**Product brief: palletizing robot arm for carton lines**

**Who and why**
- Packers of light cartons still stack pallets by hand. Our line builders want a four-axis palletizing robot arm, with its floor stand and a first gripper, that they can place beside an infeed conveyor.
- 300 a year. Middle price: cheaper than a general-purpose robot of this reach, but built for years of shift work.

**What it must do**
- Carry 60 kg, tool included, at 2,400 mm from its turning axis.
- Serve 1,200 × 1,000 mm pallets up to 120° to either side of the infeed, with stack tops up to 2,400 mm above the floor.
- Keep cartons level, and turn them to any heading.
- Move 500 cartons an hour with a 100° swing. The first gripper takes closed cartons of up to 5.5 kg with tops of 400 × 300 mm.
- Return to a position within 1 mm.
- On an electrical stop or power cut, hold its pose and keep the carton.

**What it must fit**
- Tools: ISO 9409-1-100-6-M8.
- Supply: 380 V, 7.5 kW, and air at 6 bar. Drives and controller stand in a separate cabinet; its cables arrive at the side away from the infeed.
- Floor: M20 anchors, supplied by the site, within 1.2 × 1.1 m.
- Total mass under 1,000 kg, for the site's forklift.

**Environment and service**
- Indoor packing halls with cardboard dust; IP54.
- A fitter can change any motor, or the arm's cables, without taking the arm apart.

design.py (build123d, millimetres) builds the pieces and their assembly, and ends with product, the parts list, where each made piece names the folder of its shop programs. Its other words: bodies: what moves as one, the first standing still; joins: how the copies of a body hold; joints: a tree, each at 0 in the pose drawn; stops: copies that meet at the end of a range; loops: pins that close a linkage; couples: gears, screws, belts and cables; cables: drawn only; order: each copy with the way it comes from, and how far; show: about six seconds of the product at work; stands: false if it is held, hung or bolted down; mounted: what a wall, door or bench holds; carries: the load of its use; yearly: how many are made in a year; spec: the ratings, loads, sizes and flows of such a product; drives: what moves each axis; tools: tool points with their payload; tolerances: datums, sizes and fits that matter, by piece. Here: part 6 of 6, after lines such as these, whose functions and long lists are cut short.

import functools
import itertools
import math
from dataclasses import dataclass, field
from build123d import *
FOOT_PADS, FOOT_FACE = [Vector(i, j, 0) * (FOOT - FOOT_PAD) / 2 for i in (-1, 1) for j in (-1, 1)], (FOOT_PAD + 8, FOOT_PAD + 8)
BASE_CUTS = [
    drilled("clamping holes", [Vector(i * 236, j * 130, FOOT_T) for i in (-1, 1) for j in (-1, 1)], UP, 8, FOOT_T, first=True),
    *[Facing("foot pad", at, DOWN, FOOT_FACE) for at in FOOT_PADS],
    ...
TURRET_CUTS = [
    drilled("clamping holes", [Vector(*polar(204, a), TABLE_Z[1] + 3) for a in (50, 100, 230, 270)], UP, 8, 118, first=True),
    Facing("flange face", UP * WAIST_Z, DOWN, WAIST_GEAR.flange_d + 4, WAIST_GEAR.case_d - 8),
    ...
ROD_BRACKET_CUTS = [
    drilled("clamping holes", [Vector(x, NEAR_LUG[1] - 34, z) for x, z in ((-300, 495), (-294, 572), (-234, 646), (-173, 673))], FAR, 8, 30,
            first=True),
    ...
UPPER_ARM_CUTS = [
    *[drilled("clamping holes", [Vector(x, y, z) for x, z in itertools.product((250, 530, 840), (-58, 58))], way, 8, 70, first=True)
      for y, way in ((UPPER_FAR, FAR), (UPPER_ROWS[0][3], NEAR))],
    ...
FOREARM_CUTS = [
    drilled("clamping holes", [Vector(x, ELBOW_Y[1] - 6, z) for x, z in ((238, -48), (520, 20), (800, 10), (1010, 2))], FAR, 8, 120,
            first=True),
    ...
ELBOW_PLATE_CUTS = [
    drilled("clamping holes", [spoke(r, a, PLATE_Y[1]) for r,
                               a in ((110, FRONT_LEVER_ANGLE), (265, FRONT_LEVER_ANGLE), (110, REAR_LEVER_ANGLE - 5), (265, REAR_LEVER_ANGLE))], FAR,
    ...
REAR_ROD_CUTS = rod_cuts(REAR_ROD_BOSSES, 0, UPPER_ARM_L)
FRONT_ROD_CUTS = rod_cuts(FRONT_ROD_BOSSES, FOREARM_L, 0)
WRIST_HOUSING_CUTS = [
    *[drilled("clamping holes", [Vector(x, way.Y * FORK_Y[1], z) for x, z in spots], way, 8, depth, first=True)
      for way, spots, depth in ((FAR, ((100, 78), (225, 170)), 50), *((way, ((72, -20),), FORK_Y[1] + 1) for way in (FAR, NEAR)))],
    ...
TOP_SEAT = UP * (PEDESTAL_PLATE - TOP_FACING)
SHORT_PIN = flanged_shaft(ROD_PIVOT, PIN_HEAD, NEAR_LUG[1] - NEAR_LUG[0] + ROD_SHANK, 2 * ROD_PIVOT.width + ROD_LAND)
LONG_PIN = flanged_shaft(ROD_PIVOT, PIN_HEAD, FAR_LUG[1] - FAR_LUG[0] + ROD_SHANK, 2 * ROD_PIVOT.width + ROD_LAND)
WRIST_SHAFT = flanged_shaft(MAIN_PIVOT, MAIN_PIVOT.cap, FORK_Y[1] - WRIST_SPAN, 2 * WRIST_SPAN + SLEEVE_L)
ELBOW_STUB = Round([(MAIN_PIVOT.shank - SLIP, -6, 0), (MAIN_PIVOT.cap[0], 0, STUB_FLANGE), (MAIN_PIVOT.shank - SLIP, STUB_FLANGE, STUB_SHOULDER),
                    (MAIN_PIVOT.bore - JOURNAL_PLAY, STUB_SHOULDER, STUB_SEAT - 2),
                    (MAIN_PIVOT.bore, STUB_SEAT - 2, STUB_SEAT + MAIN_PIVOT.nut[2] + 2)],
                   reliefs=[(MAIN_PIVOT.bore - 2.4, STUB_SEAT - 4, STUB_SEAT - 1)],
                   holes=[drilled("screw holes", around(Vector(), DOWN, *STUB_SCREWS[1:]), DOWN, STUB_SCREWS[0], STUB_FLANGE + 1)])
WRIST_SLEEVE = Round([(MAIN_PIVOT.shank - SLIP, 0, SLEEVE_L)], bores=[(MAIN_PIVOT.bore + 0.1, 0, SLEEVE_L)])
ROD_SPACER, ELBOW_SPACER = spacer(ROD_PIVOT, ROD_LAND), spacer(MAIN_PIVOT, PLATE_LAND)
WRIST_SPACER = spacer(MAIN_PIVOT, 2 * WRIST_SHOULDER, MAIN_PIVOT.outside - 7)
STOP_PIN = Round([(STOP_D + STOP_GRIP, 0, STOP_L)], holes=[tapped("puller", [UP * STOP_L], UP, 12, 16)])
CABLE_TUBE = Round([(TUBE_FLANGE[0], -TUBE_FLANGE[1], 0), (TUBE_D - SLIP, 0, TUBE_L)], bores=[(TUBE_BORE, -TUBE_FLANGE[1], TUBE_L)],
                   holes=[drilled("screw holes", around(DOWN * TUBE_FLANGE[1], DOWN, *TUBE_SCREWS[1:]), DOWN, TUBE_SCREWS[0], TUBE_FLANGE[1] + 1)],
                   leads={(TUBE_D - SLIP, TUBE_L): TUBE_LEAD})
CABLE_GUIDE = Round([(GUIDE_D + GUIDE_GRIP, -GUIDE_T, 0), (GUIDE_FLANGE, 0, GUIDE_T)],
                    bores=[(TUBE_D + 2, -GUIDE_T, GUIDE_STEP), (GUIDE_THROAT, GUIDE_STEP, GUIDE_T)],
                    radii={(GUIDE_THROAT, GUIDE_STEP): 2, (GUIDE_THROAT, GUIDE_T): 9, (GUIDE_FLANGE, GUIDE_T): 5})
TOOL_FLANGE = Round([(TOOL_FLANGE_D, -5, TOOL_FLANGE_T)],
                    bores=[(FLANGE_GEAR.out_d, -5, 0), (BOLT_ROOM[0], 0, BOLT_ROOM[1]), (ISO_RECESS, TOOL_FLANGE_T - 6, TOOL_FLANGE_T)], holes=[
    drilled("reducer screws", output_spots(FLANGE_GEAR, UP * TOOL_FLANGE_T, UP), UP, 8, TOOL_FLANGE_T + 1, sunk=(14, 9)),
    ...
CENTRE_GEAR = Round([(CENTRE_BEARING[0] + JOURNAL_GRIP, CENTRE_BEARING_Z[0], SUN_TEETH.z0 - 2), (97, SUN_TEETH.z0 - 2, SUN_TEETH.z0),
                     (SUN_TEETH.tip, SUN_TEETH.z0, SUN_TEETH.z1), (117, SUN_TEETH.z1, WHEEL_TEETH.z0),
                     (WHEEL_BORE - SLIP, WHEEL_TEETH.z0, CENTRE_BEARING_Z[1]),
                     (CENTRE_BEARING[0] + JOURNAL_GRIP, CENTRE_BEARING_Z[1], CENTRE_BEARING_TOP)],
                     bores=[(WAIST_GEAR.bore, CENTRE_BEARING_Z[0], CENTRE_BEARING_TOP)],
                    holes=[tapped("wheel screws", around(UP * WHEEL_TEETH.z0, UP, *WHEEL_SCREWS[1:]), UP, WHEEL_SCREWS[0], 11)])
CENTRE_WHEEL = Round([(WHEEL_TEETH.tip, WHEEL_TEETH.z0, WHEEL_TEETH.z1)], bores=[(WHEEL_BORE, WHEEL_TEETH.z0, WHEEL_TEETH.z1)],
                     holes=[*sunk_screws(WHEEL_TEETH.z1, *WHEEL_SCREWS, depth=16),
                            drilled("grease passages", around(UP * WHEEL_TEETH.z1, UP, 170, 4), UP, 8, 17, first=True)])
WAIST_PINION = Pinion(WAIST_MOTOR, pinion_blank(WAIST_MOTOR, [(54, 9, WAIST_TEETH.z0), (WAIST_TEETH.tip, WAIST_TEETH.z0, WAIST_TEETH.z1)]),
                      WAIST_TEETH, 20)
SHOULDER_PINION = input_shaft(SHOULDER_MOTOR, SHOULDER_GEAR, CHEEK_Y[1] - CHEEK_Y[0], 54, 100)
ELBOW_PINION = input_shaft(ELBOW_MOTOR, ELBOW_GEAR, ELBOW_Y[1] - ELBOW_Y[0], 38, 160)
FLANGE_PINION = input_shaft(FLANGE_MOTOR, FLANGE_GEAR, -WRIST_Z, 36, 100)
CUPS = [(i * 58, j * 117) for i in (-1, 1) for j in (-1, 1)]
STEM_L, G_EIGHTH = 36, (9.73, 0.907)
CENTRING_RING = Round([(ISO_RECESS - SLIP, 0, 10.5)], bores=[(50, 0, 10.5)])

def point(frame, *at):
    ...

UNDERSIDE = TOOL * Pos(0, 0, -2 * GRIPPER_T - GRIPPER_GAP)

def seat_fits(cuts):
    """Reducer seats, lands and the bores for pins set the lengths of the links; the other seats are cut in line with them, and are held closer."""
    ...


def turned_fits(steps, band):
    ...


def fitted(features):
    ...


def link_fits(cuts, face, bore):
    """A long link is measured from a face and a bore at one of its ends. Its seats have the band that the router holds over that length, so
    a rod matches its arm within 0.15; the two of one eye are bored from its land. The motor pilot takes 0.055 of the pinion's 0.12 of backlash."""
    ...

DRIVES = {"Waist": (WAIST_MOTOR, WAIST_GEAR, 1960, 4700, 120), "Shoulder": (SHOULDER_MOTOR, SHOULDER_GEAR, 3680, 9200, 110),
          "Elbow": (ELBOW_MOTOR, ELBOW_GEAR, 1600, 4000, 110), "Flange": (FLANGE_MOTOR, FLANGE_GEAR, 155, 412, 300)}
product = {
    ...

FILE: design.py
    "tolerances": {
        **{name: fitted(seat_fits(cuts)) for name, cuts in (
            ("Base", BASE_CUTS), ("Turret", TURRET_CUTS), ("Rod bracket", ROD_BRACKET_CUTS), ("Upper arm", UPPER_ARM_CUTS),
            ("Elbow plate", ELBOW_PLATE_CUTS), ("Wrist housing", WRIST_HOUSING_CUTS))},
        "Forearm": link_fits(FOREARM_CUTS, "reducer face", "elbow reducer seat"),
        **{name: link_fits(cuts, "eye face", "eye land") for name, cuts in (("Rear rod", REAR_ROD_CUTS), ("Front rod", FRONT_ROD_CUTS))},
        **{name: fitted(turned_fits(shaft.steps[1:3], "js6"))
           for name, shaft in (("Short rod pin", SHORT_PIN), ("Long rod pin", LONG_PIN), ("Wrist shaft", WRIST_SHAFT))},
        "Elbow stub": fitted(turned_fits([ELBOW_STUB.steps[k] for k in (0, 2, 3)], "js6")),
        "Wrist sleeve": fitted(turned_fits(WRIST_SLEEVE.steps, "js8")),
        **{name: fitted([{"at": [(ring.bores[0][0] + ring.steps[-1][0]) / 4, 0, ring.ends[1]], "place": 0.01}])
           for name, ring in (("Rod spacer", ROD_SPACER), ("Elbow spacer", ELBOW_SPACER), ("Wrist spacer", WRIST_SPACER))},
        "Stop pin": fitted(turned_fits(STOP_PIN.steps, [-0.01, 0.01])),
        "Cable tube": fitted(turned_fits(CABLE_TUBE.steps[1:], "js7")),
        "Cable guide": fitted(turned_fits(CABLE_GUIDE.steps[:1], "js7")),
        "Centre gear": fitted(turned_fits([CENTRE_GEAR.steps[k] for k in (0, -2, -1)], "js5")),
        "Centre wheel": fitted(turned_fits(CENTRE_WHEEL.bores, "H6")),
        **{f"{axis} pinion": fitted(turned_fits(pinion.blank.bores, "H6"))
           for axis, pinion in zip(DRIVES, (WAIST_PINION, SHOULDER_PINION, ELBOW_PINION, FLANGE_PINION))},
        "Tool flange": fitted(turned_fits(TOOL_FLANGE.bores[::2], "H7")),
        "Centring ring": fitted(turned_fits(CENTRING_RING.steps, "js7")),
        "Top plate": fitted([{"at": list(at + TOP_SEAT + at.normalized() * -20), "place": 0.1} for at in FOOT_PADS]),
    },
    "stands": False,
    "mounted": ["Foot strip-1", "Foot strip-2"],  # on eight M20 floor anchors, which the site supplies
    # The watts are the cabinet's; the motors, which never give their full power together, are rated 10,350 in all.
    # IP54: motors, gear rooms, pivots, sockets, conduit and battery box are sealed. The hollows of base and arms drain, and hold only sheathed cable.
    # The cups' stems carry 0.6 bar of vacuum, not of pressure
    "spec": {"grams": 863000, "volts": 380, "watts": 7500, "ip": 54, "mates": [["Tool flange-1", "PCD 100"]],
             "flows": [{"of": "air", "bar": 0.6, "in": point(UNDERSIDE, *cup, -STEM_L - 10), "out": point(UNDERSIDE, *cup, 32), "bore": 2}
                       for cup in CUPS]},
}
